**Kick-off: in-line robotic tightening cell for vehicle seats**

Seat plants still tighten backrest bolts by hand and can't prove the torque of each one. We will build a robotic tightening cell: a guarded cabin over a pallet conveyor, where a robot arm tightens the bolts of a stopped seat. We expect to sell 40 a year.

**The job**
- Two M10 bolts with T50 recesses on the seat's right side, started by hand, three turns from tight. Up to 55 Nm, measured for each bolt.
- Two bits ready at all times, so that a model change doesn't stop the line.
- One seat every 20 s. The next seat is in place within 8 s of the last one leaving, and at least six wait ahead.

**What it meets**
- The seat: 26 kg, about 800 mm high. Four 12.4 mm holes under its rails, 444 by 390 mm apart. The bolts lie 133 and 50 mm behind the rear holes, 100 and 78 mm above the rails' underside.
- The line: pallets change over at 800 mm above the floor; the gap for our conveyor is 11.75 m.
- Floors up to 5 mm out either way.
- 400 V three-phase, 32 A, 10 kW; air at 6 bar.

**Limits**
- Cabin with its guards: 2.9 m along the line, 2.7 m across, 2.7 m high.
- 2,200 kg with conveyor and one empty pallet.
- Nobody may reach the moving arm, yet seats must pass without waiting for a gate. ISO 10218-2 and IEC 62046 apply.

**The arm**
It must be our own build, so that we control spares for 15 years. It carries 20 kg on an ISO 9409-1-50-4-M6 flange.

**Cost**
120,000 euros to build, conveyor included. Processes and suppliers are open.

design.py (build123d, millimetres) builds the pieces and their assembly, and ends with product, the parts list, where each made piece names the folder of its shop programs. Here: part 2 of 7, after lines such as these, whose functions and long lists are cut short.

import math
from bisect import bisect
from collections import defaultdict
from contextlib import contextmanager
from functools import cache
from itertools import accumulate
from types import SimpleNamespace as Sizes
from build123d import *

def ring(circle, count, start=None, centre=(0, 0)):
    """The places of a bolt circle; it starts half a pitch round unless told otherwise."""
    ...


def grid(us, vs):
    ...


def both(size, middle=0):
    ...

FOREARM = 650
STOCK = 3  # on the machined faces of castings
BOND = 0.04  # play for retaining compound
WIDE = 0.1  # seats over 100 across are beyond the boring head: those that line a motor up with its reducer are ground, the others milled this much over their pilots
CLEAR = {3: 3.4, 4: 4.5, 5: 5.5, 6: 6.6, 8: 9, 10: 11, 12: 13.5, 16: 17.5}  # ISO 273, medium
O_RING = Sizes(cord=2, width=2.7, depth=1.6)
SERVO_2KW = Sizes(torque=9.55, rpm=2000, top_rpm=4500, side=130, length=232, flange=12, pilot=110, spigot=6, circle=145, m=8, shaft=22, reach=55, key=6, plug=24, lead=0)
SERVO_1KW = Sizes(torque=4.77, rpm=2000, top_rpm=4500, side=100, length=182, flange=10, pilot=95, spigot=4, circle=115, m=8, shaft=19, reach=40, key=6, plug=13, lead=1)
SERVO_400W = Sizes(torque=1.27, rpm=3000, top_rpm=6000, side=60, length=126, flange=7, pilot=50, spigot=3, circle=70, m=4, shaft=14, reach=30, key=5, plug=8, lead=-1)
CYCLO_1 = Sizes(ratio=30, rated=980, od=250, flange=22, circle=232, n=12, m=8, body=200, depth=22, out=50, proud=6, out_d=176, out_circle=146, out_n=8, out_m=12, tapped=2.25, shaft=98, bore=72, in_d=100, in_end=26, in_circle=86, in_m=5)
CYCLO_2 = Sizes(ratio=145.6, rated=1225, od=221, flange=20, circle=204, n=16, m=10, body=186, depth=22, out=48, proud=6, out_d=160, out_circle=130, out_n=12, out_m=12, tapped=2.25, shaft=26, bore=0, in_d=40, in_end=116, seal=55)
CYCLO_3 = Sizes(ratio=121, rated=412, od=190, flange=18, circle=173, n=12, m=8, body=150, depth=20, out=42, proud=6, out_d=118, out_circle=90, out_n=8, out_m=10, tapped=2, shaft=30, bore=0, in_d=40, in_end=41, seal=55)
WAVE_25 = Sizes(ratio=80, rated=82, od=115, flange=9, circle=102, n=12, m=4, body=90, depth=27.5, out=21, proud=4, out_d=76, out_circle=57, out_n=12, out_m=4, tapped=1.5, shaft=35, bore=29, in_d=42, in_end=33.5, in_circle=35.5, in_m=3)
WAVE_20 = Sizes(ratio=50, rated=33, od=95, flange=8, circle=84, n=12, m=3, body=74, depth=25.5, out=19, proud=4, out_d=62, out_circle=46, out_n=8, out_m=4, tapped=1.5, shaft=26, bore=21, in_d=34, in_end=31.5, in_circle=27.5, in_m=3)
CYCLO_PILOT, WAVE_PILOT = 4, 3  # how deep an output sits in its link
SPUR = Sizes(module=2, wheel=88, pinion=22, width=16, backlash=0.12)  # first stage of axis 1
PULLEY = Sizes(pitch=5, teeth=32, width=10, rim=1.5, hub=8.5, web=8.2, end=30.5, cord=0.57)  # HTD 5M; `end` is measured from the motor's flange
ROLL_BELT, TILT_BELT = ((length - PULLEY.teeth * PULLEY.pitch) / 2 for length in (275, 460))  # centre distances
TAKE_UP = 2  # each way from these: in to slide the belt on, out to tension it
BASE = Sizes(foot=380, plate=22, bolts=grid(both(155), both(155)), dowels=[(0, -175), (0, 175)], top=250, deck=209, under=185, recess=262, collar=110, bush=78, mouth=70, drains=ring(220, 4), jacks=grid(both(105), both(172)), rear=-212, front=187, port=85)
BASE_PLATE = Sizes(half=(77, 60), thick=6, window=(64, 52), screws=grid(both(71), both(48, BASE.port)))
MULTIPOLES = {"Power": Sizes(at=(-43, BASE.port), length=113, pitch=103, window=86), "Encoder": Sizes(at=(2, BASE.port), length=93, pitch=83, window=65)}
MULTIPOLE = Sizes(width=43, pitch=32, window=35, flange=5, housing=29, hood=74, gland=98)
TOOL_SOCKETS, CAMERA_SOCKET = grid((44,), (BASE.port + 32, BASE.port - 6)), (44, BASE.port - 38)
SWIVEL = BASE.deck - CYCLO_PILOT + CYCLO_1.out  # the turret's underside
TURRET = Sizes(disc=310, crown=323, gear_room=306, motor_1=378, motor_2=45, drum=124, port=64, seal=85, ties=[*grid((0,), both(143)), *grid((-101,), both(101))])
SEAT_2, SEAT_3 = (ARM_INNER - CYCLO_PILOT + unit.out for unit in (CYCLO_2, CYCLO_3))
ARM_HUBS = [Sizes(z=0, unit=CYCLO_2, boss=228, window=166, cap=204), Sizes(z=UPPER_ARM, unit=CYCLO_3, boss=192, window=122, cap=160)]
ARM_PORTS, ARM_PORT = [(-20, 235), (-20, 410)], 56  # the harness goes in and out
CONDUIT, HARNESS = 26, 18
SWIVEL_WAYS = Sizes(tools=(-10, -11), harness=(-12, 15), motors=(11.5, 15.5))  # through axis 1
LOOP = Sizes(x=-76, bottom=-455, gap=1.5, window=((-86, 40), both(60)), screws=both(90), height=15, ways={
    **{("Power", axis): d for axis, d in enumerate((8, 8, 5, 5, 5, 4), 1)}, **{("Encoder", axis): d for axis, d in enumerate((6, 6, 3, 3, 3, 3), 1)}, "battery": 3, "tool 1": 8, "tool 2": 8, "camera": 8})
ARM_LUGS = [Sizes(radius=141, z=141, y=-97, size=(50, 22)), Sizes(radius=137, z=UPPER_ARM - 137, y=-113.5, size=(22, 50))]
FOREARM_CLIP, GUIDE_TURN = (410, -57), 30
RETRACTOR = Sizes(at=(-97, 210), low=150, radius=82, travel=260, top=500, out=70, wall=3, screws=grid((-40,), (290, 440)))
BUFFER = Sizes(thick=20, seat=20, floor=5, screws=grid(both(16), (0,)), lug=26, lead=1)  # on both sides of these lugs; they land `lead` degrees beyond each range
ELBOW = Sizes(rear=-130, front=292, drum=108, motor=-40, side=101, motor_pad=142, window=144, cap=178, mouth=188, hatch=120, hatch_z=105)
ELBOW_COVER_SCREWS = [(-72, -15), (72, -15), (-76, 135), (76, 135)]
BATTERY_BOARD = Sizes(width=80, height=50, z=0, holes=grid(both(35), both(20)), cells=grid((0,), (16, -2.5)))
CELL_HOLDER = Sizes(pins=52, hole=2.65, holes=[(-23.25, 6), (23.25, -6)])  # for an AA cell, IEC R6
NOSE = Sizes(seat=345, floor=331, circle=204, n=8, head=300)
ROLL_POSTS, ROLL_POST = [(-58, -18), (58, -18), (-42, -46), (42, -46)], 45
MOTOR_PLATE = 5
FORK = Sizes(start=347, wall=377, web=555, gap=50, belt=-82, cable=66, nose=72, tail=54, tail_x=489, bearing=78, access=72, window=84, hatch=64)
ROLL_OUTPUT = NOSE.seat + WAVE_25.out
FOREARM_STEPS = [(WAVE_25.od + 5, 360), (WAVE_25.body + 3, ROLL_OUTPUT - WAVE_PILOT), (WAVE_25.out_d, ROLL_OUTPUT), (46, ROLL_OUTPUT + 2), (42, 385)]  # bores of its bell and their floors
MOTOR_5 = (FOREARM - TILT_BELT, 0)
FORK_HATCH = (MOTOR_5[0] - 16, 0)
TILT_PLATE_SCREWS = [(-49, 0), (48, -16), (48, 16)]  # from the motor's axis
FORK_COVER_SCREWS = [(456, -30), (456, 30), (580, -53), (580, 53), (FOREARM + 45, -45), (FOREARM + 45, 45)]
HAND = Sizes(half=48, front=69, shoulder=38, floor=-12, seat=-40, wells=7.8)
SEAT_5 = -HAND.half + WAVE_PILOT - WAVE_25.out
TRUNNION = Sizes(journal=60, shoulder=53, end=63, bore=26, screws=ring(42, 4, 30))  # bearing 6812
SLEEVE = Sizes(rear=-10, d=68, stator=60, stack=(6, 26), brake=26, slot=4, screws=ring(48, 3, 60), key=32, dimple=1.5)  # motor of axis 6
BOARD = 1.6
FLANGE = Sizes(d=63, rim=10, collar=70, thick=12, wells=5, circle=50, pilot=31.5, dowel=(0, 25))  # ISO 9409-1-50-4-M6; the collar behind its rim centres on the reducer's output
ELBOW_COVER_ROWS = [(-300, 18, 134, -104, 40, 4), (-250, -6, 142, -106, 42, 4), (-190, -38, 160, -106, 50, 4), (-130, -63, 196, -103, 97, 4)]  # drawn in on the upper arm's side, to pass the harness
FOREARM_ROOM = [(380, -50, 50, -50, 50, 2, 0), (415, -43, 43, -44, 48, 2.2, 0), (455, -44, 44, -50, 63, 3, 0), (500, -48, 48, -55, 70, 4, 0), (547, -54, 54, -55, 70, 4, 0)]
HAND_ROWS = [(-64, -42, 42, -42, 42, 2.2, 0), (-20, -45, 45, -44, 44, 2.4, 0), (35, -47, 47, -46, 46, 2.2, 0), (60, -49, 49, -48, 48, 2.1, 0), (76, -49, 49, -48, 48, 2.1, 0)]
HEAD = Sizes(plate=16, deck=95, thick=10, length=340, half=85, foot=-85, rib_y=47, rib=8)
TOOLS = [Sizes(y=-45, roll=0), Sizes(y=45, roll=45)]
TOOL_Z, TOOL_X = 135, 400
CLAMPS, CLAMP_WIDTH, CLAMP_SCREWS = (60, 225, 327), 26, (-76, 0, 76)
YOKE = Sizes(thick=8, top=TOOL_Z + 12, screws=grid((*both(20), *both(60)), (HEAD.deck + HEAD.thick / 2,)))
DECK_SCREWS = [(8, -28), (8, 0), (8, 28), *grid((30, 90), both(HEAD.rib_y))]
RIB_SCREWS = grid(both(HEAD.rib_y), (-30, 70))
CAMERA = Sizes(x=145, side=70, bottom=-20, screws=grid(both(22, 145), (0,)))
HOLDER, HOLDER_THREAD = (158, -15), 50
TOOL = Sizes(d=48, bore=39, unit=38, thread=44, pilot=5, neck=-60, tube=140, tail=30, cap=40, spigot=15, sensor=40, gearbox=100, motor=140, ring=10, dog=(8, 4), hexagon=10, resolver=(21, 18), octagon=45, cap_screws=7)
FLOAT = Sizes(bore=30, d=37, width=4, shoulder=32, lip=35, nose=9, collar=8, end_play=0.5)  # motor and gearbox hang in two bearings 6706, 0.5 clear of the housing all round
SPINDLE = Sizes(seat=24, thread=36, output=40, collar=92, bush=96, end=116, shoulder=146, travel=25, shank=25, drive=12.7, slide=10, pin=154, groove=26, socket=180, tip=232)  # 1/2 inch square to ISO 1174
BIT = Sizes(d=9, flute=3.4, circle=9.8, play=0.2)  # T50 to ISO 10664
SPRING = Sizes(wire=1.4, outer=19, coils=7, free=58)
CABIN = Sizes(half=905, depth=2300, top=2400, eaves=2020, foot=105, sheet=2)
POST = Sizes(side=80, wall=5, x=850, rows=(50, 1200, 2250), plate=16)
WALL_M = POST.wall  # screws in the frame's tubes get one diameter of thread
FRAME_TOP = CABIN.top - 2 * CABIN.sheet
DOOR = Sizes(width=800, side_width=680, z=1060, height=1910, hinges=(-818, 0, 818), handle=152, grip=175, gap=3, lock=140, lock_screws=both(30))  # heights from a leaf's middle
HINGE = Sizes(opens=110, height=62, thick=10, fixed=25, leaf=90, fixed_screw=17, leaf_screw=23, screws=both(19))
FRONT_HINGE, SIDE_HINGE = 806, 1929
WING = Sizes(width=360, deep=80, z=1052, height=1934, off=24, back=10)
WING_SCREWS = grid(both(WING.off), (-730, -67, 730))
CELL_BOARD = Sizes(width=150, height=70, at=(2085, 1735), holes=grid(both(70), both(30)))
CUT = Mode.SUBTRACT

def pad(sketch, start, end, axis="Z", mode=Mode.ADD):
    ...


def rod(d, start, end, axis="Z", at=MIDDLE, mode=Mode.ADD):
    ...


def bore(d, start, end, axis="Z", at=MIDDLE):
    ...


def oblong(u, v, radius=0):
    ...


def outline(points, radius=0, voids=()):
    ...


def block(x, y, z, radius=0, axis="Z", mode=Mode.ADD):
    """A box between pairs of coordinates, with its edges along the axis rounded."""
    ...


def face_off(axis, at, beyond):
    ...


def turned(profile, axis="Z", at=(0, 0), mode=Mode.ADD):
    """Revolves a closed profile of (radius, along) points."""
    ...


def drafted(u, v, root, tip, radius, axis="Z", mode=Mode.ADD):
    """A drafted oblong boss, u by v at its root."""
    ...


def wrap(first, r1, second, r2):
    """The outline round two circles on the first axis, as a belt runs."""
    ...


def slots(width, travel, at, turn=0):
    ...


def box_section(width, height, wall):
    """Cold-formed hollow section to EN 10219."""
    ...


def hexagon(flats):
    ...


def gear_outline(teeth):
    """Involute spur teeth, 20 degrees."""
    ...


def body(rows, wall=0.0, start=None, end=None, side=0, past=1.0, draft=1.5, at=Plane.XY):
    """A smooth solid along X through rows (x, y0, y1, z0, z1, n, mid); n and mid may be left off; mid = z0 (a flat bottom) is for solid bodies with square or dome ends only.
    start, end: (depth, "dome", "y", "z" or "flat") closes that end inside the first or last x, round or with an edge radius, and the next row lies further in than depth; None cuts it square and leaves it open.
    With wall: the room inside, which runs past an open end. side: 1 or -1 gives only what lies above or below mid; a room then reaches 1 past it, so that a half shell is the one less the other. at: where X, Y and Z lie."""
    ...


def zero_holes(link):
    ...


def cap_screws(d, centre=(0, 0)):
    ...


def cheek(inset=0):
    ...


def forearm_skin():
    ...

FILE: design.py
@cache
def forearm_room():
    with BuildPart() as room:
        add(body(FOREARM_ROOM, at=Plane.XZ))
        turned([(0, 340), (51, 340), (51, 357), (43, 357), (43, 360), (18, 360), (18, 390), (0, 390)], "X")
        rod(FORK.access, 540, FORK.web + 5, "X")
        block((FORK.web, 740), both(FORK.gap), both(80), 6)
        rod(FORK.window - 2 * STOCK, FORK.belt - STOCK, -40, "Y", [MOTOR_5])
        turned([(0, FORK.belt - STOCK), (55, FORK.belt - STOCK), (55, -60), (42, -60), (42, 0), (36, 0), (36, FORK.cable + STOCK), (0, FORK.cable + STOCK)], "Y", (FOREARM, 0))
    return room.part


@cache
def make_forearm():
    with BuildPart() as arm:
        add(forearm_skin())
        add(forearm_room(), mode=CUT)
        face_off("X", FORK.start, 300)
        face_off("Y", FORK.belt, -100)
        pad(cheek(-5), FORK.cable, 100, "Y", CUT)
        unit, tilt = WAVE_25, (FOREARM, 0)
        for d, floor in FOREARM_STEPS:
            bore(d, FORK.start, floor, "X")
        bore(70, FORK.wall, 385, "X")
        bore(CLEAR[unit.out_m], ROLL_OUTPUT, 385, "X", ring(unit.out_circle, unit.out_n))
        bore(unit.od + 2, FORK.belt, SEAT_5 + unit.flange, "Y", [tilt])
        bore(unit.body, FORK.belt, 0, "Y", [tilt])
        bore(unit.m, SEAT_5, -45, "Y", ring(unit.circle, unit.n, centre=tilt))
        bore(FORK.bearing + BOND, 0, FORK.cable, "Y", [tilt])
        bore(FORK.window, FORK.belt, -45, "Y", [MOTOR_5])
        bore(4, FORK.belt, FORK.belt + 10, "Y", [(MOTOR_5[0] + x, z) for x, z in TILT_PLATE_SCREWS])
        bore(4, FORK.belt, FORK.belt + 11, "Y", FORK_COVER_SCREWS)
        bore(4, FORK.cable - 11, FORK.cable, "Y", FORK_COVER_SCREWS)
        bore(FORK.hatch, 45, FORK.cable, "Y", [FORK_HATCH])  # over the plugs of motor 5; the leads to the wrist come up through it
        x, z = FOREARM_CLIP
        bore(22, z - STOCK, z, at=[(x, 0)])
        bore(8, z, -40, at=[(x, 0)])
        zero_holes("forearm")
    return arm.part


@cache
def wrist_skin():
    with BuildPart() as skin:
        add(body(HAND_ROWS, start=(24, "dome"), at=Plane.XZ))
        side = HAND.half + STOCK
        turned([(0, -side), (41, -side), (42.5, 0), (41, side), (0, side)], "Y")
    return skin.part


@cache
def wrist_room():
    with BuildPart() as room:
        turned([(0, -54), (18, -54), (29, -48), (32, -40), (32, 76), (0, 76)], "X")
    return room.part


@cache
def make_wrist_body():
    with BuildPart() as wrist:
        add(wrist_skin())
        add(wrist_room(), mode=CUT)
        face_off("X", HAND.front, 100)
        bore(WAVE_20.body, HAND.shoulder, HAND.front, "X")
        bore(SLEEVE.d, HAND.floor, HAND.front, "X")
        bore(WAVE_20.m, HAND.front - 11, HAND.front, "X", ring(WAVE_20.circle, WAVE_20.n))
        for side in (-1, 1):
            face_off("Y", side * HAND.half, side * 60)
            bore(WAVE_25.out_d, side * (HAND.half - WAVE_PILOT), side * HAND.half, "Y")
        bolts = ring(WAVE_25.out_circle, WAVE_25.out_n)
        bore(HAND.wells, HAND.seat, HAND.half, "Y", bolts)  # the driver reaches across to the far side
        bore(CLEAR[WAVE_25.out_m], -HAND.half, HAND.seat, "Y", bolts)
        bore(TRUNNION.bore, 25, HAND.half, "Y")
        bore(4, 24, HAND.half, "Y", TRUNNION.screws)
        bore(4, 30, 60, "Z", [(SLEEVE.key, 0)])
        zero_holes("wrist")
    return wrist.part


# ---------------------------------------------------------------- The arm's turned and cut pieces
def multipole_screws(size, at=(0, 0)):
    return grid(both(MULTIPOLE.pitch / 2, at[0]), both(size.pitch / 2, at[1]))


@cache
def make_connector_plate():
    through = (0, BASE_PLATE.thick)
    with BuildPart() as plate:
        block(both(BASE_PLATE.half[0]), both(BASE_PLATE.half[1], BASE.port), through, 8)
        bore(CLEAR[5], *through, at=BASE_PLATE.screws)
        for size in MULTIPOLES.values():
            block(both(MULTIPOLE.window / 2, size.at[0]), both(size.window / 2, size.at[1]), through, 3, mode=CUT)
            bore(4, *through, at=multipole_screws(size, size.at))
        bore(25.5, *through, at=TOOL_SOCKETS)
        bore(16.5, *through, at=[CAMERA_SOCKET])
    return plate.part


def cable_tube(d, wall, length, collar, thick):
    """Lines the cables' way through a hollow reducer; its collar lies under the output"""
    r = d / 2
    with BuildPart() as tube:
        turned([(r - wall + 1, -thick), (collar / 2, -thick), (collar / 2, 0), (r, 0), (r, length - 0.5), (r - 0.5, length), (r - wall, length), (r - wall, 1 - thick)])
    return tube.part


@cache
def make_base_cable_tube():
    return cable_tube(CYCLO_1.bore - 2, 3, 108, BASE.collar - 0.2, 3)


@cache
def make_edge_bush():
    return cable_tube(TURRET.port - 0.2, 1.5, 110, BASE.bush - 1, 2)


@cache
def make_roll_cable_tube():
    return cable_tube(WAVE_25.bore - 2, 2, 76, 45.8, 2)


@cache
def make_centre_gear():
    with BuildPart() as gear:  # its teeth are hobbed and hardened, and not ground
        pad(Rot(0, 0, 180 / SPUR.wheel) * gear_outline(SPUR.wheel), 0, SPUR.width)
        turned([(CYCLO_1.in_d / 2, 0), (CYCLO_1.in_d / 2, -2.5), (CYCLO_1.in_d / 2 + 0.5, -3), (56, -3), (56, 0)])
        bore(CYCLO_1.bore, 0, SPUR.width)
        bore(CLEAR[CYCLO_1.in_m], 0, SPUR.width, at=ring(CYCLO_1.in_circle, 6))
    return gear.part


PINION_LENGTH = TURRET.motor_1 - 10 - (SWIVEL + CYCLO_1.in_end - 1)
PINION_SCREW = PINION_LENGTH - 16


@cache
def make_swivel_pinion():
    with BuildPart() as pinion:  # its teeth are hobbed and hardened, and not ground
        top, shaft = PINION_LENGTH, SERVO_2KW.shaft / 2
        pad(gear_outline(SPUR.pinion), 0, SPUR.width + 2)
        turned([(0, SPUR.width + 2), (19, SPUR.width + 2), (19, top - 1), (18, top), (0, top)])
        turned([(0, 0), (shaft, 0), (shaft, top - 0.5), (shaft + 0.5, top), (0, top)], mode=CUT)
        block((0, shaft + 2.8), both(SERVO_2KW.key / 2), (0, top), mode=CUT)
        bore(6, -20, 0, "X", [(0, PINION_SCREW)])
    return pinion.part


@cache
def make_roll_housing():
    with BuildPart() as nose:
        face, spigot, seat = ELBOW.front, (ELBOW.mouth - WIDE) / 2 - 0.05, WAVE_25.body / 2
        turned([(88, face - 5), (spigot - 1, face - 5), (spigot, face - 4), (spigot, face), (112, face), (112, NOSE.head + 2), (78, NOSE.seat),
                (seat + 0.5, NOSE.seat), (seat, NOSE.seat - 0.5), (seat, NOSE.floor), (72, NOSE.floor), (88, 315)])
        bolts = ring(NOSE.circle, NOSE.n)
        bore(CLEAR[6], face, NOSE.seat, at=bolts)
        bore(12, NOSE.head, NOSE.seat, at=bolts)
        bore(WAVE_25.m, NOSE.floor, NOSE.seat, at=ring(WAVE_25.circle, WAVE_25.n))
        bore(5, NOSE.floor, NOSE.seat, at=ROLL_POSTS)
    return nose.part


def motor_plate(shape, slot_sketch):
    """Carries a 400 W motor; its slots set the belt's tension"""
    with BuildPart() as plate:
        pad(outline(shape, 3), 0, MOTOR_PLATE)
        bore(SERVO_400W.pilot + 0.4, 0, MOTOR_PLATE)
        bore(SERVO_400W.m, 0, MOTOR_PLATE, at=ring(SERVO_400W.circle, 4))
        pad(slot_sketch, 0, MOTOR_PLATE, mode=CUT)
    return plate.part


def mirrored(half):
    """A closed outline from its right half."""
    return [*half, *((-u, v) for u, v in reversed(half))]


@cache
def make_roll_motor_plate():
    return motor_plate(mirrored([(29, -30), (36, -20), (54, 6), (67, 32), (67, 49), (30, 49), (20, 36)]), slots(CLEAR[5], 2 * TAKE_UP, [(y, z + ROLL_BELT) for y, z in ROLL_POSTS], 90))


@cache
def make_tilt_motor_plate():
    shape = [(-57, -7), (-32, -20), (-32, -32), (57, -32), (57, 32), (-32, 32), (-32, 20), (-57, 7)]
    return motor_plate(shape, slots(CLEAR[4], 2 * TAKE_UP, TILT_PLATE_SCREWS))


@cache
def make_trunnion():
    with BuildPart() as pin:
        foot, rim, journal, hole = HAND.half - WAVE_PILOT, WAVE_25.out_d / 2 - 0.02, TRUNNION.journal / 2 + 0.005, TRUNNION.bore / 2
        turned([(hole, foot), (rim - 0.5, foot), (rim, foot + 0.5), (rim, 51), (32, 51), (32, TRUNNION.shoulder), (journal, TRUNNION.shoulder),
                (journal, TRUNNION.end - 0.5), (journal - 0.5, TRUNNION.end), (hole + 2, TRUNNION.end), (hole, TRUNNION.end - 2)])
        bore(CLEAR[4], foot, TRUNNION.end, at=TRUNNION.screws)
    return pin.part


def sleeve_slot():
    """The way for the leads of stator, brake and encoder."""
    return slots(10, 10, [(32, 0)])


@cache
def make_motor_sleeve():
    with BuildPart() as sleeve:  # fits the wrist's bore over its whole length and seats on its shoulder; a set screw keys it in a dimple
        r, collar, front, seat, rear = SLEEVE.d / 2 - 0.015, WAVE_20.body / 2 - 0.2, HAND.front - WAVE_20.depth - 0.1, SLEEVE.stator / 2, SLEEVE.rear
        turned([(11.4, rear), (r - 1, rear), (r, rear + 1), (r, HAND.shoulder), (collar, HAND.shoulder), (collar, front), (seat + 0.5, front), (seat, front - 0.5),
                (seat, SLEEVE.stack[0]), (seat - 2, SLEEVE.stack[0]), (seat - 2, 0), (9.5, 0), (9.5, rear + 7), (11 + BOND / 2, rear + 7), (11 + BOND / 2, rear + 0.4)])
        bore(3, rear, 0, at=SLEEVE.screws)
        pad(sleeve_slot(), rear, SLEEVE.slot, mode=CUT)
        bore(4.2, SLEEVE.d / 2 - SLEEVE.dimple, SLEEVE.d, "Y", [(0, SLEEVE.key)])
    return sleeve.part


ROTOR_END = SLEEVE.rear - SLEEVE.brake


@cache
def make_rotor_shaft():
    with BuildPart() as shaft:
        face, pilot = HAND.front - WAVE_20.in_end, WAVE_20.bore / 2 - 0.02
        turned([(0, ROTOR_END), (3.5, ROTOR_END), (4, ROTOR_END + 0.5), (4, SLEEVE.rear - 0.5), (4.004, SLEEVE.rear), (4.004, SLEEVE.rear + 7), (5.5, SLEEVE.rear + 7), (5.5, 4), (9.5, 4), (9.98, 4.5), (9.98, face - 4),
                (17, face - 4), (17, face), (pilot, face), (pilot, face + 2.5), (pilot - 0.5, face + 3), (0, face + 3)])
        block((3, 5), both(5), (ROTOR_END, SLEEVE.rear - 0.5), mode=CUT)  # flat for the brake's hub
        bore(CLEAR[3], face - 4, face, at=ring(WAVE_20.in_circle, 6))
    return shaft.part


@cache
def make_tool_flange():
    with BuildPart() as flange:
        r, collar, back, seat, pilot = FLANGE.d / 2, FLANGE.collar / 2, -FLANGE.thick, WAVE_20.out_d / 2, FLANGE.pilot / 2
        turned([(pilot + 0.5, 0), (r - 1, 0), (r, -1), (r, -FLANGE.rim), (collar, -FLANGE.rim), (collar, back - WAVE_PILOT), (seat + 0.5, back - WAVE_PILOT), (seat, back - WAVE_PILOT + 0.5), (seat, back), (pilot, back), (pilot, -0.5)])
        bolts = ring(WAVE_20.out_circle, WAVE_20.out_n)
        bore(CLEAR[4], back, 0, at=bolts)
        bore(7.5, -FLANGE.wells, 0, at=bolts)
        bore(6, back, 0, at=[*ring(FLANGE.circle, 4), FLANGE.dowel])
        zero_holes("flange")
    return flange.part


# ---------------------------------------------------------------- The arm's covers
COVER_WALL, COVER_SEAT = 3, 4


def round_cap(d, height):
    """A crowned cap on four screws."""
    r, wall = d / 2, COVER_WALL
    with BuildPart() as cap:
        with BuildSketch(Plane.XZ):
            with BuildLine():
                Polyline((r - 20, 0), (r, 0), (r, COVER_SEAT - 1), (r - 1, COVER_SEAT), (r - 16, COVER_SEAT))
                Spline((r - 16, COVER_SEAT), (r - 34, height), tangents=((-0.3, 1), (-1, 0)))
                Polyline((r - 34, height), (0, height), (0, height - wall), (r - 34, height - wall))
                Spline((r - 34, height - wall), (r - 20, 0), tangents=((1, 0), (0.2, -1)))
            make_face()
        revolve(axis=Axis.Z)
        bore(CLEAR[4], 0, COVER_SEAT, at=cap_screws(d))
    return cap.part


@cache
def make_shoulder_cap():
    return round_cap(ARM_HUBS[0].cap, 11)


@cache
def make_elbow_cap():
    return round_cap(ARM_HUBS[1].cap, 11)


@cache
def make_motor_cap():
    with BuildPart() as cap:
        rod(ELBOW.window + 6, 0, ELBOW.motor + SERVO_1KW.length - ELBOW.side + 2 + COVER_WALL)
        fillet(cap.edges().sort_by(Axis.Z)[-1], 10)
        offset(amount=-COVER_WALL, openings=cap.faces().sort_by(Axis.Z)[0])
        turned([(ELBOW.window / 2, 0), (ELBOW.cap / 2, 0), (ELBOW.cap / 2, COVER_SEAT), (ELBOW.window / 2, COVER_SEAT)])
        bore(CLEAR[4], 0, COVER_SEAT, at=cap_screws(ELBOW.cap))
    return cap.part


ELBOW_COVER_PORT = (-215, 35)


@cache
def make_elbow_cover():
    ends = dict(start=(22, "flat"), draft=0, at=Plane.XZ)
    with BuildPart() as room:
        add(body(ELBOW_COVER_ROWS, COVER_WALL, **ends))
        rod(15, -310, ELBOW.rear + 5, "X", ELBOW_COVER_SCREWS, CUT)
    with BuildPart() as cover:
        add(body(ELBOW_COVER_ROWS, **ends))
        add(room.part, mode=CUT)
        bore(10, -310, ELBOW.rear - COVER_SEAT, "X", ELBOW_COVER_SCREWS)
        bore(CLEAR[4], -310, ELBOW.rear, "X", ELBOW_COVER_SCREWS)
        bore(52, -70, 20, at=[ELBOW_COVER_PORT])  # the harness comes in from below
        block((ELBOW_COVER_PORT[0], ELBOW.rear), both(HARNESS / 2 + 2, ELBOW_COVER_PORT[1]), (-70, 20), mode=CUT)  # so the cover comes off past it
    return cover.part


def fork_cover(depth):
    with BuildPart() as room:
        pad(cheek(1.5 + COVER_WALL), 0, depth - COVER_WALL)
        fillet(room.edges().group_by(Axis.Z)[-1], 11)
        rod(12, 0, depth, at=FORK_COVER_SCREWS, mode=CUT)
    with BuildPart() as cover:
        pad(cheek(1.5), 0, depth)
        fillet(cover.edges().group_by(Axis.Z)[-1], 14)
        add(room.part, mode=CUT)
        bore(8, COVER_SEAT, depth, at=FORK_COVER_SCREWS)
        bore(CLEAR[4], 0, depth, at=FORK_COVER_SCREWS)
    return cover.part


@cache
def make_belt_cover():
    return fork_cover(36)


@cache
def make_cable_cover():
    return fork_cover(20)


# ---------------------------------------------------------------- The arm's bought drives
def servo_stations(motor):
    """Where the windings, the brake and the encoder begin, from the flange backward."""
    return [-round(share * motor.length) for share in (0.12, 0.62, 0.82, 0.96)]


def servo_plugs(motor):
    """Where the power and the encoder lead leave their plugs."""
    stations = [-round(share * motor.length) for share in (0.55, 0.86)]
    if not motor.lead:
        return [(0, motor.side / 2 + motor.plug, z) for z in stations]
    return [(x, (motor.side + motor.plug) / 2, z + motor.side / 8) for x, z in zip(both(motor.side / 8), stations)]


@cache
def make_servo_stator(name):
    motor = SERVOS[name]
    half, (coil, brake, encoder, end) = motor.side / 2, servo_stations(motor)
    flute = motor.circle / math.sqrt(8) - motor.m
    with BuildPart() as case:
        block(both(half), both(half), (-motor.length, 0))
        chamfer(case.edges().filter_by(Axis.Z), motor.side / 15)
        chamfer(case.edges().group_by(Axis.Z)[0], motor.side / 30)
        for x, y in grid((-1, 1), (-1, 1)):
            block((x * flute, x * motor.side), (y * flute, y * motor.side), (-motor.length, -motor.flange), motor.m, mode=CUT)
        turned([(0, 0), (motor.pilot / 2 - 0.015, 0), (motor.pilot / 2 - 0.015, motor.spigot - 0.5), (motor.pilot / 2 - 0.5, motor.spigot), (0, motor.spigot)])
        for x, y, z in servo_plugs(motor):
            if motor.lead:  # mated before the motor goes in, and passing its window with it; drawn as one with the case
                block(both(motor.side / 10, x), (half - 1, half + motor.plug), (z, z - motor.lead * motor.side / 3), 2, "Y")
            else:
                rod(motor.side / 5, half - 1, y, "Y", [(x, z)])
        with BuildSketch() as seam:  # round the encoder's cover
            Rectangle(motor.side + 2, motor.side + 2)
            Rectangle(motor.side - 2, motor.side - 2, mode=CUT)
        pad(seam.sketch, end - 1, end, mode=CUT)
        bore(motor.m, -motor.length, 2 - motor.length, at=ring(0.7 * motor.side, 4))  # its sunk screws
        bore(CLEAR[motor.m], -motor.flange, 0, at=ring(motor.circle, 4))
        bore(motor.shaft + 0.1, end, motor.spigot)
        bore(half + 1, brake + 6, coil)
        bore(0.7 * motor.side, encoder + 3, brake)
        bore(half, end, encoder)
    return case.part


@cache
def make_servo_rotor(name):
    motor = SERVOS[name]
    coil, brake, encoder, end = servo_stations(motor)
    with BuildPart() as rotor:
        rod(motor.shaft - 0.01, end + 4, motor.reach)
        chamfer(rotor.edges().sort_by(Axis.Z)[-1], 0.5)
        rod(motor.side / 2, brake + 7, coil - 1)
        rod(0.6 * motor.side, brake - 3.2, brake - 0.2)  # brake disc
        block((0, motor.shaft / 2 + 2), both(motor.key / 2 - 0.01), (motor.reach * 0.4, motor.reach - 2))
    return rotor.part


@cache
def make_servo_brake(name):
    motor = SERVOS[name]
    _, brake, encoder, _ = servo_stations(motor)
    return make_ring(motor.shaft + 2, 0.7 * motor.side, encoder + 3, brake - 3.4)


@cache
def make_servo_encoder(name):
    motor = SERVOS[name]
    _, _, encoder, end = servo_stations(motor)
    with BuildPart() as head:
        rod(motor.side / 2 - 2, end + 1, encoder)
        bore(motor.shaft + 1, end + 3, encoder)
    return head.part


SERVOS = {"2 kW": SERVO_2KW, "1 kW": SERVO_1KW, "400 W": SERVO_400W}
REDUCERS = {"Swivel": CYCLO_1, "Shoulder": CYCLO_2, "Elbow": CYCLO_3, "Wrist": WAVE_25, "Flange": WAVE_20}


@cache
def make_reducer_case(name):
    unit = REDUCERS[name]
    with BuildPart() as case:
        rod(unit.body - 0.03, -unit.depth, unit.out - unit.proud)
        chamfer(case.edges().filter_by(GeomType.CIRCLE), 0.8)
        rod(unit.od, 0, unit.flange)
        bore(CLEAR[unit.m], 0, unit.flange, at=ring(unit.circle, unit.n))
        bore(unit.out_d + 0.1, 2, unit.out)  # the output runs in here, on its own bearing and lip seal
        bore(unit.shaft + 0.1, -unit.depth, 2)
    return case.part


@cache
def make_reducer_output(name):
    unit = REDUCERS[name]
    with BuildPart() as disc:
        rod(unit.out_d - 0.04, 2.2, unit.out)
        chamfer(disc.edges().filter_by(GeomType.CIRCLE), 0.5)
        bore(unit.out_m, unit.out - unit.tapped * unit.out_m, unit.out, at=ring(unit.out_circle, unit.out_n))
        bore(unit.shaft + 0.9, 0, unit.out)
        if not unit.bore:
            bore(unit.in_d + 0.9, 0, 10.2)
    return disc.part


@cache
def make_reducer_input(name):
    unit = REDUCERS[name]
    with BuildPart() as shaft:
        rod(unit.in_d - 0.02, -unit.in_end, -unit.depth - 0.3)
        chamfer(shaft.edges().sort_by(Axis.Z)[0], 0.5)
        rod(unit.shaft, -unit.in_end, unit.out - 1)
        if unit.bore:
            bore(unit.bore, -unit.in_end, unit.out)
            bore(unit.in_m, -unit.in_end, -unit.in_end + unit.tapped * unit.in_m, at=ring(unit.in_circle, 6))
        else:
            motor, face = (SERVO_2KW, SEAT_2 - TURRET.motor_2) if unit is CYCLO_2 else (SERVO_1KW, SEAT_3 - ELBOW.motor)
            keyed_bore(motor.shaft, motor.key, -unit.in_end, face + motor.reach + 1)
            rod(unit.in_d, 2.2, 10)  # its own bearing
    return shaft.part


def keyed_bore(d, key, start, end):
    bore(d, start, end)
    block((0, d / 2 + 0.42 * key), both(key / 2), (start, end), mode=CUT)


PULLEY_RADIUS = PULLEY.teeth * PULLEY.pitch / (2 * math.pi) - PULLEY.cord


def pulley_rim(flanged):
    r, top = PULLEY_RADIUS, PULLEY.width + 2 * PULLEY.rim
    rod(2 * r, 0, top)
    bore(3.2, 0, top, at=ring(2 * r - 1, PULLEY.teeth))
    if flanged:
        rod(2 * r + 5, 0, PULLEY.rim)
        rod(2 * r + 5, top - PULLEY.rim, top)


@cache
def make_motor_pulley():
    with BuildPart() as pulley:
        pulley_rim(flanged=True)
        rod(27, -PULLEY.hub, 0)
        keyed_bore(SERVO_400W.shaft, SERVO_400W.key, -PULLEY.hub, 15)
        bore(4, -15, 0, "X", [(0, -PULLEY.hub / 2)])
    return pulley.part


@cache
def make_reducer_pulley():
    with BuildPart() as pulley:
        pulley_rim(flanged=False)
        rod(48, -3, 0)
        bore(WAVE_25.in_d, -3, 0)
        bore(WAVE_25.bore, 0, 15)
        bore(42, PULLEY.web, 15)
        bore(CLEAR[3], 0, 15, at=ring(WAVE_25.in_circle, 6))
    return pulley.part


@cache
def make_belt(centres):
    edges = PULLEY.rim + 0.5, PULLEY.rim + PULLEY.width - 0.5
    with BuildPart() as belt:
        for r, mode in ((PULLEY_RADIUS + 1.7, Mode.ADD), (PULLEY_RADIUS, CUT)):
            pad(wrap(0, r, centres, r), *edges, mode=mode)
    return belt.part


@cache
def make_flange_stator():
    with BuildPart() as stator:
        rod(SLEEVE.stator - 0.04, *SLEEVE.stack)
        rod(SLEEVE.stator - 6, SLEEVE.stack[0] - 4.5, SLEEVE.stack[1] + 4.5)  # end windings
        bore(38, 0, 40)
    return stator.part


@cache
def make_flange_brake():
    with BuildPart() as brake:
        rod(56, ROTOR_END, SLEEVE.rear)
        bore(40, SLEEVE.rear - 5.2, SLEEVE.rear)
        bore(16, ROTOR_END, SLEEVE.rear)
        face_off("X", 22, 30)
        bore(CLEAR[3], ROTOR_END, SLEEVE.rear, at=SLEEVE.screws)
    return brake.part


@cache
def make_flange_brake_disc():
    with BuildPart() as disc:
        rod(38, SLEEVE.rear - 5, SLEEVE.rear - 0.5)
        rod(14, SLEEVE.rear - 12, SLEEVE.rear - 0.5)
        bore(8 + BOND, ROTOR_END, 0)
        block((3, 5), both(3), (SLEEVE.rear - 12, SLEEVE.rear - 0.5))
    return disc.part


@cache
def make_stop_buffer():
    length, width = ARM_LUGS[0].size
    with BuildPart() as buffer:  # polyurethane on a steel plate
        block(both(length / 2), both(width / 2), (0, BUFFER.thick), 3)
        chamfer(buffer.edges().group_by(Axis.Z)[-1], 1)
        bore(CLEAR[5], 0, BUFFER.floor, at=BUFFER.screws)
        bore(9, BUFFER.floor, BUFFER.thick, at=BUFFER.screws)
    return buffer.part

@cache
def make_access_plug():
    with BuildPart() as plug:
        rod(FORK.access, -8, 0)
        bore(FORK.access - 5, -8, -2)
    return plug.part


CLIP_HEIGHT = 22


@cache
def make_conduit_clip():
    with BuildPart() as clip:
        rod(40, -12, 12, "Y", [(0, CLIP_HEIGHT)])
        rod(20, 0, 6)
        rod(8, -12, 0)
        bore(CONDUIT, -12, 12, "Y", [(0, CLIP_HEIGHT)])
    return clip.part


@cache
def make_conduit_guide():
    r = CONDUIT / 2 + 1.5
    with BuildPart() as guide:  # its ring swivels on its stud and lets the conduit slide; drawn as one piece
        add(make_conduit_clip())
        turned([(0, -12), (r + 4, -12), (r + 1, -8), (r, -3), (r, 3), (r + 1, 8), (r + 4, 12), (0, 12)], "Y", (0, CLIP_HEIGHT), CUT)
    return guide.part


@cache
def make_conduit_retractor():
    x, low, top, out, wall, room = RETRACTOR.at[0], RETRACTOR.low, RETRACTOR.top, RETRACTOR.out, RETRACTOR.wall, CONDUIT / 2 + 2
    inlet, outlet = both(RETRACTOR.radius, x)
    with BuildPart() as case:  # drawn as one piece with its sheave, without its springs
        for more, mode in ((wall, Mode.ADD), (0, CUT)):
            half = RETRACTOR.radius + room + more
            block(both(half, x), (low, top if more else top - 20), both(room + more, out), mode=mode)
            rod(2 * half, *both(room + more, out), at=[(x, low)], mode=mode)
        pad(slots(12, RETRACTOR.travel, [(x, low + RETRACTOR.travel / 2)], 90), *both(room + wall, out), mode=CUT)
        rod(2 * RETRACTOR.radius - CONDUIT, *both(room, out), at=[RETRACTOR.at])
        rod(20, *both(room + wall + 2, out), at=[RETRACTOR.at])
        rod(26, 0, out - room, at=RETRACTOR.screws)
        bore(CLEAR[8], 0, 8, at=RETRACTOR.screws)
        bore(15, 8, out + room + wall, at=RETRACTOR.screws)
        bore(CONDUIT, top - 20, top, "Y", [(inlet, out)])
        turned([(0, top - 20), (room - 1, top - 20), (room - 1, top - 8), (room + 1.5, top), (0, top)], "Y", (outlet, out), CUT)
    return case.part


@cache
def make_round_connector():
    with BuildPart() as socket:
        pad(hexagon(29), 0, 5)
        rod(23, 5, 22)
        rod(27, 22, 62)  # its keyed plug
        rod(25, -12, 0)
    return socket.part


@cache
def make_camera_connector():
    with BuildPart() as socket:
        pad(hexagon(19), 0, 4)
        rod(12, 4, 14)
        rod(16, 14, 55)  # its keyed plug
        rod(16, -12, 0)
    return socket.part


@cache
def make_multipole(name):
    size, half = MULTIPOLES[name], MULTIPOLE.width / 2
    long = size.pitch / 2 - 5
    with BuildPart() as socket:  # bulkhead housing, with the hood locked on
        block(both(half), both(size.length / 2), (0, MULTIPOLE.flange), 4)
        block(both(half - 2), both(long - 1), (0, MULTIPOLE.housing), 4)
        drafted(both(half), both(long), MULTIPOLE.housing, MULTIPOLE.hood, 5)
        rod(34, MULTIPOLE.hood, MULTIPOLE.gland)
        block(both(10), both(long + 6), (18, MULTIPOLE.housing + 14), 3, "X")  # locking levers
        block(both(MULTIPOLE.window / 2 - 0.5), both(size.window / 2 - 4), (-12, 0), 3)
        bore(CLEAR[4], 0, MULTIPOLE.flange, at=multipole_screws(size))
    return socket.part


def board(shape, holes):
    with BuildPart() as laminate:
        pad(shape, 0, BOARD)
        bore(3.2, 0, BOARD, at=holes)
    return laminate.part


ENCODER_BOARD, TOOL_BOARD = 57, 42
BOARD_PIN = Sizes(d=1.5, length=5, x=20.4, proud=1.4)  # stands in the tail's rim and keys the tool board
TOOL_LEADS = [(-15, -7.5), (-16.8, -0.6), (9, -13.8)]  # of motor, resolver and the board itself


@cache
def make_encoder_board():
    return board(Circle(ENCODER_BOARD / 2), SLEEVE.screws)


@cache
def make_battery_board():
    blank = board(Rectangle(BATTERY_BOARD.width, BATTERY_BOARD.height), BATTERY_BOARD.holes)
    with BuildPart() as plate:
        add(blank)
        bore(CELL_HOLDER.hole, 0, BOARD, at=[(x + u, y + v) for (x, y), (u, v) in grid(BATTERY_BOARD.cells, CELL_HOLDER.holes)])
    return plate.part


@cache
def make_tool_board():
    notch = oblong((BOARD_PIN.x - BOARD_PIN.d, TOOL_BOARD), both(BOARD_PIN.d / 2 + 0.05))
    return board(Circle(TOOL_BOARD / 2) - notch, TOOL_LEADS)


@cache
def make_cell_board():
    return board(Rectangle(CELL_BOARD.width, CELL_BOARD.height), CELL_BOARD.holes)


# ---------------------------------------------------------------- Standard parts
CAP_HEAD = {3: (5.5, 2.5), 4: (7, 3), 5: (8.5, 4), 6: (10, 5), 8: (13, 6), 10: (16, 8), 12: (18, 10), 16: (24, 14)}  # ISO 4762: head, key
WASHER = {5: (5.3, 10, 0.6), 8: (8.4, 16, 1.6), 10: (10.5, 20, 2), 12: (13, 24, 2.5)}  # ISO 7089


@cache
def make_ring(inside, outside, start, end):
    """Bearing rings, seals, bushes, spacers and springs."""
    with BuildPart() as part:
        rod(outside, start, end)
        bore(inside, start, end)
    return part.part


def make_washer(m):
    inside, outside, thick = WASHER[m]
    return make_ring(inside, outside, 0, thick)


@cache
def make_pin(d, length):
    with BuildPart() as pin:
        rod(d, 0, length)
        chamfer(pin.edges().filter_by(GeomType.CIRCLE), d / 20)
    return pin.part


@cache
def make_cap_screw(m, length):
    head, key = CAP_HEAD[m]
    with BuildPart() as screw:
        rod(head, 0, m)
        rod(m, -length, 0)
        pad(hexagon(key), 0.45 * m, m, mode=CUT)
    return screw.part


@cache
def make_button_screw(m, length):
    with BuildPart() as screw:  # ISO 7380
        turned([(0, -length), (m / 2, -length), (m / 2, 0), (0.95 * m, 0), (0.95 * m, 0.1 * m), (0.75 * m, 0.35 * m), (0.4 * m, 0.55 * m), (0, 0.55 * m)])
        pad(hexagon(0.6 * m), 0.15 * m, m, mode=CUT)
    return screw.part


@cache
def make_hex_screw(m, length, flats, height):
    with BuildPart() as screw:  # ISO 4017
        pad(hexagon(flats), 0, height)
        rod(m, -length, 0)
    return screw.part


@cache
def make_set_screw(m, length):
    with BuildPart() as screw:  # ISO 4026
        rod(m, -length, 0)
        pad(hexagon(m / 2), -0.4 * length, 0, mode=CUT)
    return screw.part


@cache
def make_grease_plug():
    return make_set_screw(8, 12)


@cache
def make_lock_nut(m, flats, height):
    with BuildPart() as nut:
        pad(hexagon(flats), 0, height)
        bore(m, 0, height)
    return nut.part


@cache
def make_o_ring(d):
    with BuildPart() as seal:
        Torus((d + O_RING.cord) / 2, O_RING.cord / 2)
    return seal.part


@cache
def make_grommet(hole, wall):
    r = hole / 2
    with BuildPart() as grommet:
        turned([(r - 3, -2), (r + 1.5, -2), (r + 1.5, 0), (r, 0), (r, wall), (r + 4, wall), (r + 4, wall + 3), (r - 3, wall + 3)])
    return grommet.part


@cache
def make_cable_gland():
    with BuildPart() as gland:
        pad(hexagon(30), 0, 22)
        rod(25, -12, 28)
        bore(14, -12, 28)
    return gland.part


def clamp_insert(d, ways):
    """Grips the cables where they pass a casting's wall"""
    with BuildPart() as insert:
        rod(d + 0.4, -8, 0)
        for hole, place in ways:
            bore(hole, -8, 0, at=[place])
    return insert.part


@cache
def make_harness_clamp():
    return clamp_insert(ARM_PORT, [(HARNESS, (0, 0))])


@cache
def make_swivel_cable_clamp():
    return clamp_insert(TURRET.port, [(HARNESS, SWIVEL_WAYS.tools), (HARNESS, SWIVEL_WAYS.harness), (21, SWIVEL_WAYS.motors)])


LOOP_EDGES = [0, *accumulate(d + LOOP.gap for d in LOOP.ways.values())]
LOOP_PLACES = {name: (a + b - LOOP_EDGES[-1]) / 2 for name, a, b in zip(LOOP.ways, LOOP_EDGES, LOOP_EDGES[1:])}
LOOP_SCREWS = grid((LOOP.x,), LOOP.screws)


@cache
def make_loop_cleat():
    with BuildPart() as cleat:  # keeps the loop's weight and twist off the base connectors
        block(both(10, LOOP.x), both(LOOP.screws[1] + 8), (0, LOOP.height), 3)
        bore(CLEAR[6], 0, LOOP.height, at=LOOP_SCREWS)
        for name, y in LOOP_PLACES.items():
            bore(LOOP.ways[name], 0, LOOP.height, at=[(LOOP.x, y)])
    return cleat.part


@cache
def make_standoff(m, flats, length, stud):
    with BuildPart() as post:
        pad(hexagon(flats), 0, length)
        rod(m, -stud, 0)
        bore(m, length - stud - 4, length)
    return post.part


# ---------------------------------------------------------------- The tightening head
@cache
def make_head_plate():
    y, z = HOLDER
    with BuildPart() as plate:
        pad(outline([(-56, HEAD.deck), (-56, -50), (-30, HEAD.foot), (y - 20, HEAD.foot), (y + 42, z - 30), (y + 42, z + 38), (56, z + 52), (56, HEAD.deck)], 10), 0, HEAD.plate)
        bore(FLANGE.pilot, 0, HEAD.plate)
        bore(6, 0, HEAD.plate, at=[FLANGE.dowel])
        bore(CLEAR[6], 0, HEAD.plate, at=ring(FLANGE.circle, 4))
        bore(CLEAR[4], 0, HEAD.plate, at=RIB_SCREWS)
        bore(6, HEAD.deck - 15, HEAD.deck, "Y", [(y, x) for x, y in DECK_SCREWS[:3]])
        bore(HOLDER_THREAD + 0.5, 0, HEAD.plate, at=[HOLDER])
    return plate.part


@cache
def make_centring_bush():
    with BuildPart() as bush:
        r = (FLANGE.pilot - BOND) / 2
        turned([(11, -6), (r - 0.5, -6), (r, -5.5), (r, 13.5), (r - 0.5, 14), (11, 14)])
    return bush.part


@cache
def make_carrier_plate():
    with BuildPart() as plate:
        block((0, HEAD.length), both(HEAD.half), (0, HEAD.thick), 8)
        bore(CLEAR[4], 0, HEAD.thick, at=DECK_SCREWS[3:])
        bore(CLEAR[6], 0, HEAD.thick, at=[*DECK_SCREWS[:3], *CAMERA.screws])
        bore(6, 0, HEAD.thick, at=grid(CLAMPS, CLAMP_SCREWS))
        block((248, 292), both(58), (0, HEAD.thick), 10, mode=CUT)
        bore(4, HEAD.length - 12, HEAD.length, "X", [(y, z - HEAD.deck) for y, z in YOKE.screws])
    return plate.part


@cache
def make_head_rib():
    with BuildPart() as rib:
        pad(outline([(HEAD.plate, HEAD.deck), (HEAD.plate, -45), (38, -45), (102, 72), (102, HEAD.deck)]), *both(HEAD.rib / 2))
        bore(4, HEAD.plate, HEAD.plate + 13, "X", [(z, 0) for _, z in RIB_SCREWS[:2]])
        bore(4, HEAD.deck - 14, HEAD.deck, "Y", [(x, 0) for x, _ in DECK_SCREWS[3::2]])
    return rib.part


CLAMP_HEIGHT = TOOL_Z - HEAD.deck - HEAD.thick


@cache
def make_tool_clamp():
    with BuildPart() as clamp:  # two of these close on the nutrunners with 2 mm between them
        block(both(HEAD.half), (1, CLAMP_HEIGHT), both(CLAMP_WIDTH / 2))
        bore(TOOL.d, *both(CLAMP_WIDTH), at=[(tool.y, 0) for tool in TOOLS])
        bore(CLEAR[6], 0, CLAMP_HEIGHT, "Y", grid(CLAMP_SCREWS, (0,)))
    return clamp.part


def yoke_jaws():
    return [(both(TOOL.octagon / 2 + 0.02, tool.y), (TOOL_Z - TOOL.d / 2, YOKE.top + 30)) for tool in TOOLS]


@cache
def make_tool_yoke():
    with BuildPart() as yoke:  # its jaws clock the angle heads by their octagons, and the housings butt against it
        block(both(HEAD.half), (HEAD.deck, YOKE.top), (0, YOKE.thick))
        for u, v in yoke_jaws():
            block(u, v, (0, YOKE.thick), 9, mode=CUT)
        bore(CLEAR[4], 0, YOKE.thick, at=YOKE.screws)
    return yoke.part


def threaded_mouth(thread, depth, plain=3):
    """Profile points of a female thread that starts at z = 0, behind a plain bore."""
    return [(thread / 2, -depth), (thread / 2, -plain), (thread / 2 + 0.2, -plain), (thread / 2 + 0.2, 0)]


def piloted_spigot(shoulder):
    """Profile points of a male thread whose plain root centres in such a mouth."""
    r, root, end = TOOL.thread / 2, shoulder - TOOL.pilot + 1.5, shoulder - TOOL.spigot
    return [(r + 0.17, shoulder), (r + 0.17, root + 0.3), (r, root), (r, end + 1), (r - 1, end)]


def tool_tube(spigot, inside):
    """Turns a tube from the profile points of its spigot, and of its bore from there back to its threaded mouth."""
    r, depth = TOOL.d / 2, TOOL.spigot + 3
    turned([(r - 0.5, 0), (r, -0.5), (r, spigot[0][1]), *spigot, *inside, (inside[-1][0], -depth), *threaded_mouth(TOOL.thread, depth, TOOL.pilot)])


@cache
def make_gear_housing():
    r, seat, middle = TOOL.bore / 2, FLOAT.d / 2, FLOAT_BEARINGS[0] + FLOAT.width / 2 - TOOL.neck
    with BuildPart() as tube:  # the front bearing slides in its seat
        tool_tube(piloted_spigot(-TOOL.tube), [(r, -TOOL.tube - TOOL.spigot), (r, middle - 5), (seat, middle - 4), (seat, middle + 4), (r, middle + 5)])
    return tube.part


@cache
def make_tool_housing():
    with BuildPart() as tube:
        tool_tube(piloted_spigot(-TOOL.tube), [(TOOL.bore / 2, -TOOL.tube - TOOL.spigot)])
    return tube.part


@cache
def make_tool_tail():
    r, rim, floor = TOOL.thread / 2 - 0.03, -TOOL.tail - TOOL.ring - TOOL.spigot, -TOOL.spigot - FLOAT.collar - FLOAT.end_play
    inner, lip, seat, lead_in = TOOL.unit / 2, FLOAT.lip / 2, FLOAT.d / 2, floor + FLOAT.end_play + FLOAT.width + 0.3
    with BuildPart() as tube:  # holds the rear bearing, with end play; its spigot is plain, for the cap to slide on
        tool_tube([(r, -TOOL.tail), (r, rim + 0.5), (r - 0.5, rim)], [(inner, rim), (inner, floor - 4), (lip, floor - 4), (lip, floor), (seat, floor), (seat, lead_in), (seat + 0.4, lead_in + 0.4)])
        bore(3, *both(TOOL.d), "Y", [(0, -TOOL.tail - TOOL.ring - TOOL.cap_screws)])
        bore(BOARD_PIN.d, rim, rim + BOARD_PIN.length - BOARD_PIN.proud, at=[(BOARD_PIN.x, 0)])
        bore(2.5, 0, TOOL.d, "Y", [(0, -TOOL.tail - TOOL.ring / 2)])  # the signal ring's lead
    return tube.part


@cache
def make_tool_cap():
    with BuildPart() as cap:  # goes on without turning, once the leads are plugged together; an O-ring in it presses the board onto the tail
        r, mouth, nest, floor = TOOL.d / 2, TOOL.thread / 2, TOOL_BOARD / 2 + 0.3, TOOL.spigot + BOARD + O_RING.depth
        turned([(r - 0.5, 0), (r, -0.5), (r, 10 - TOOL.cap), (r - 5, -TOOL.cap), (12.5, -TOOL.cap), (12.5, -floor - 10), (17.5, -floor - 10), (17.5, -floor),
                (nest, -floor), (nest, -TOOL.spigot), (mouth, -TOOL.spigot), (mouth, -0.5), (mouth + 0.5, 0)])
        bore(CLEAR[3], *both(TOOL.d), "Y", [(0, -TOOL.cap_screws)])
    return cap.part


@cache
def make_spindle_sleeve():
    with BuildPart() as sleeve:
        length, step, thread = SPINDLE.end - SPINDLE.seat, SPINDLE.bush - SPINDLE.seat, 15
        turned([(21, 0), (21, -20), (18, 1 - length), (17, -length), (14.5, -length), (14, 0.5 - length), (14, -step), (15, -step), (15, -thread), *threaded_mouth(SPINDLE.thread, thread)])
    return sleeve.part


SPRING_SEAT = SPINDLE.collar - 6


def square_drive(flats, start, end):
    """Mills a turned end to a square."""
    with BuildSketch() as waste:
        Rectangle(30, 30)
        Rectangle(flats, flats, mode=CUT)
    pad(waste.sketch, start, end, mode=CUT)


@cache
def make_socket_holder():
    with BuildPart() as holder:
        stop, shank, end = SPINDLE.output + SPINDLE.travel, SPINDLE.shank / 2 - 0.03, SPINDLE.shoulder + 15
        turned([(0, 22), (5.5, 22), (6.5, 23), (6.5, stop), (7.5, stop), (7.5, SPRING_SEAT), (14.5, SPRING_SEAT), (14.5, SPINDLE.collar), (shank, SPINDLE.collar),
                (shank, SPINDLE.shoulder - 1), (shank - 1, SPINDLE.shoulder), (8.2, SPINDLE.shoulder), (8.2, end - 1), (7.2, end), (0, end)])
        square_drive(SPINDLE.slide - 0.1, 0, stop)
        square_drive(SPINDLE.drive - 0.1, SPINDLE.shoulder, end)
        bore(4.2, -10, 10, "X", [(0, SPINDLE.pin)])
    return holder.part


def six_lobes(play=0):
    with BuildSketch() as shape:
        Circle(BIT.d / 2 + play)
        with Locations(*ring(BIT.circle, 6)):
            Circle(BIT.flute / 2 - play, mode=CUT)
    return shape.sketch


@cache
def make_bit_socket():
    with BuildPart() as socket:
        rod(31, SPINDLE.shoulder, SPINDLE.socket)
        chamfer(socket.edges().filter_by(GeomType.CIRCLE), 1.5)
        rod(BIT.d, SPINDLE.socket, SPINDLE.tip - 10)
        pad(six_lobes(), SPINDLE.tip - 10, SPINDLE.tip)
        bore(32, *both(O_RING.width / 2, SPINDLE.pin))  # for the ring that keeps the loose pin in: roll it aside, and the socket comes off by hand
        rod(SPINDLE.groove, *both(O_RING.width, SPINDLE.pin))
        block(both(SPINDLE.drive / 2), both(SPINDLE.drive / 2), (SPINDLE.shoulder, SPINDLE.shoulder + 16), mode=CUT)
        bore(4.05, -20, 20, "X", [(0, SPINDLE.pin)])
    return socket.part


SENSOR_END = TOOL.neck - TOOL.spigot - TOOL.sensor
GEARBOX_END = SENSOR_END - TOOL.gearbox
MOTOR_END = GEARBOX_END - TOOL.motor
FLOAT_BEARINGS = (SENSOR_END - FLOAT.nose, MOTOR_END - FLOAT.collar)  # their rear faces
GEARBOX_NOSE = 22
BRIDGE_WIRES = TOOL.unit / 2 - 1


def dog_slot(face):
    block(both(TOOL.unit / 2), both(TOOL.dog[0] / 2 + 0.02), both(TOOL.dog[1] + 0.2, face), mode=CUT)


def wire_groove(start, end, floor=BRIDGE_WIRES - 1):
    block(both(2.5), (floor, TOOL.bore), (start, end), mode=CUT)


@cache
def make_torque_transducer():
    with BuildPart() as sensor:  # motor and gearbox float in the housing, so all their reaction passes through its dogs to the angle head
        rod(FLOAT.d - 1, SENSOR_END - TOOL.dog[1], SENSOR_END + TOOL.sensor + TOOL.dog[1])
        rod(TOOL.bore - 0.06, SENSOR_END + TOOL.sensor - 15, SENSOR_END + TOOL.sensor)  # only its fixed end touches the housing
        for side, end in grid((-1, 1), ((SENSOR_END - 10, SENSOR_END), (SENSOR_END + TOOL.sensor, 0))):
            block(both(TOOL.bore), (side * TOOL.dog[0] / 2, side * TOOL.bore), end, mode=CUT)
        bore(19, GEARBOX_END, 0)
    return sensor.part


@cache
def make_tool_resolver():
    return make_ring(9, TOOL.resolver[0], MOTOR_END - TOOL.resolver[1], MOTOR_END)


ANGLED_PLUG = (-48, 0, 20)


@cache
def make_angled_connector():
    with BuildPart() as socket:
        pad(hexagon(29), 0, 5)
        rod(23, 5, ANGLED_PLUG[2] + 12)
        fillet(socket.edges().sort_by(Axis.Z)[-1], 6)
        rod(20, 0, -18, "X", [ANGLED_PLUG[1:]])
        rod(27, -18, ANGLED_PLUG[0], "X", [ANGLED_PLUG[1:]])  # its keyed plug
        rod(25, -12, 0)
    return socket.part


@cache
def make_angle_head_case():
    with BuildPart() as case:
        rod(54, *both(SPINDLE.seat), "X")
        fillet(case.edges().filter_by(GeomType.CIRCLE), 3)
        rod(SPINDLE.thread, SPINDLE.seat, SPINDLE.seat + 12, "X")
        turned([(0, 0), (19, 0), (19, -42), (TOOL.d / 2, -50), (TOOL.d / 2, TOOL.neck), *piloted_spigot(TOOL.neck), (0, TOOL.neck - TOOL.spigot)])
        pad(outline(ring(2 * TOOL.d, 8), voids=[ring(TOOL.octagon / math.cos(math.pi / 8), 8)]), TOOL.neck, -42, mode=CUT)  # spanner flats
        bore(44, -20, 15, "X")
        bore(20.1, 0, 40, "X")
        bore(29, -27, 0)
        bore(18.1, -80, 0)
        dog_slot(SENSOR_END + TOOL.sensor)
    return case.part


@cache
def make_bevel_pinion():
    with BuildPart() as pinion:
        turned([(0, -13), (8.5, -13), (13.8, -21), (13.8, -26.8), (9, -26.8), (9, -74), (0, -74)])
        pad(hexagon(TOOL.hexagon + 0.04), -74, -50, mode=CUT)
    return pinion.part


@cache
def make_bevel_wheel():
    with BuildPart() as wheel:
        turned([(0, -19.8), (21, -19.8), (21, -14), (13, -8.7), (10, -8.7), (10, SPINDLE.output), (0, SPINDLE.output)])
        block(both(SPINDLE.slide / 2), both(SPINDLE.slide / 2), (-8, SPINDLE.output), mode=CUT)
    return wheel.part


@cache
def make_planet_ring():
    with BuildPart() as case:
        rod(TOOL.unit, GEARBOX_END, FLOAT_BEARINGS[0] - 5)
        rod(FLOAT.shoulder, GEARBOX_END, FLOAT_BEARINGS[0])
        rod(FLOAT.bore, GEARBOX_END, SENSOR_END)
        bore(31, GEARBOX_END, SENSOR_END - GEARBOX_NOSE)
        bore(12.1, GEARBOX_END, SENSOR_END)
        dog_slot(SENSOR_END)
        wire_groove(GEARBOX_END, SENSOR_END)
        wire_groove(SENSOR_END - GEARBOX_NOSE + 2, SENSOR_END, 12)
    return case.part


@cache
def make_planet_carrier():
    with BuildPart() as carrier:
        rod(12, SENSOR_END - GEARBOX_NOSE - 5, -75)
        pad(hexagon(TOOL.hexagon), -75, -52)
        rod(30, GEARBOX_END + 5, SENSOR_END - GEARBOX_NOSE - 0.2)
        bore(9, GEARBOX_END, GEARBOX_END + 31)
    return carrier.part


@cache
def make_tool_stator():
    with BuildPart() as stator:
        rod(TOOL.unit, MOTOR_END, GEARBOX_END)
        rod(FLOAT.shoulder, FLOAT_BEARINGS[1] + FLOAT.width, MOTOR_END)
        rod(FLOAT.bore, FLOAT_BEARINGS[1], MOTOR_END)
        bore(TOOL.resolver[0], FLOAT_BEARINGS[1], MOTOR_END)
        bore(19, MOTOR_END + 10, GEARBOX_END - 10)
        bore(8.1, MOTOR_END, GEARBOX_END)
        wire_groove(MOTOR_END, GEARBOX_END)
        wire_groove(FLOAT_BEARINGS[1], MOTOR_END + 16, 12)
    return stator.part


@cache
def make_tool_rotor():
    with BuildPart() as rotor:
        rod(8, MOTOR_END - 16, GEARBOX_END + 30)
        rod(18, MOTOR_END + 10.2, GEARBOX_END - 10.2)
    return rotor.part


CAMERA_PLUG = (CAMERA.x + 20, CAMERA.side / 2 + 16, 70)


@cache
def make_camera():
    with BuildPart() as camera:
        half = CAMERA.side / 2
        block(both(half, CAMERA.x), both(half), (CAMERA.bottom, HEAD.deck), 5)
        rod(40, CAMERA.bottom - 12, CAMERA.bottom, at=[(CAMERA.x, 0)])
        rod(14, half, CAMERA_PLUG[1], "Y", [CAMERA_PLUG[::2]])
        bore(6, HEAD.deck - 12, HEAD.deck, at=CAMERA.screws)
    return camera.part


@cache
def make_ring_light():
    with BuildPart() as light:
        turned([(20, CAMERA.bottom), (46, CAMERA.bottom), (50, CAMERA.bottom - 4), (50, CAMERA.bottom - 18), (40, CAMERA.bottom - 18), (20, CAMERA.bottom - 10)], at=(CAMERA.x, 0))
    return light.part


@cache
def make_holder_spring():
    return make_ring(SPRING.outer - 2 * SPRING.wire, SPRING.outer, 0, SPRING_SEAT - SPINDLE.output)  # the room that its coils take


@cache
def make_conduit_holder():
    with BuildPart() as holder:
        r = HOLDER_THREAD / 2
        turned([(15, 30), (r, 30), (r, 0), (38, 0), (46, -10), (46, -20), (43, -22), (43, -26), (46, -28), (46, -44), (38, -58), (24, -66), (24, -84), (15, -84)])
    return holder.part


# ---------------------------------------------------------------- The cabin's welded frame
def wall_holes(d, side, at, half=POST.side / 2, depth=POST.wall + 2):
    """Holes through one wall of a hollow section."""
    sign = int(side[0] + "1")
    bore(d, sign * half, sign * (half - depth), side[1], at)


def hinge_rows(middle=0):
    return [middle + z + dz for z in DOOR.hinges for dz in HINGE.screws]


def post_tube():
    pad(box_section(POST.side, POST.side, POST.wall), CABIN.foot + POST.plate, FRAME_TOP)


def wing_threads(side):
    wall_holes(WALL_M, "+X" if side > 0 else "-X", [(y, WING.z + z) for y, z in WING_SCREWS])


def hinge_threads(side):
    wall_holes(WALL_M, "-Y", grid((side * (FRONT_HINGE + HINGE.fixed_screw - POST.x),), hinge_rows(DOOR.z)))


@cache
def make_front_left_post():
    with BuildPart() as post:
        post_tube()
        wing_threads(-1)
        hinge_threads(-1)
    return post.part


POST_PORT = 2150
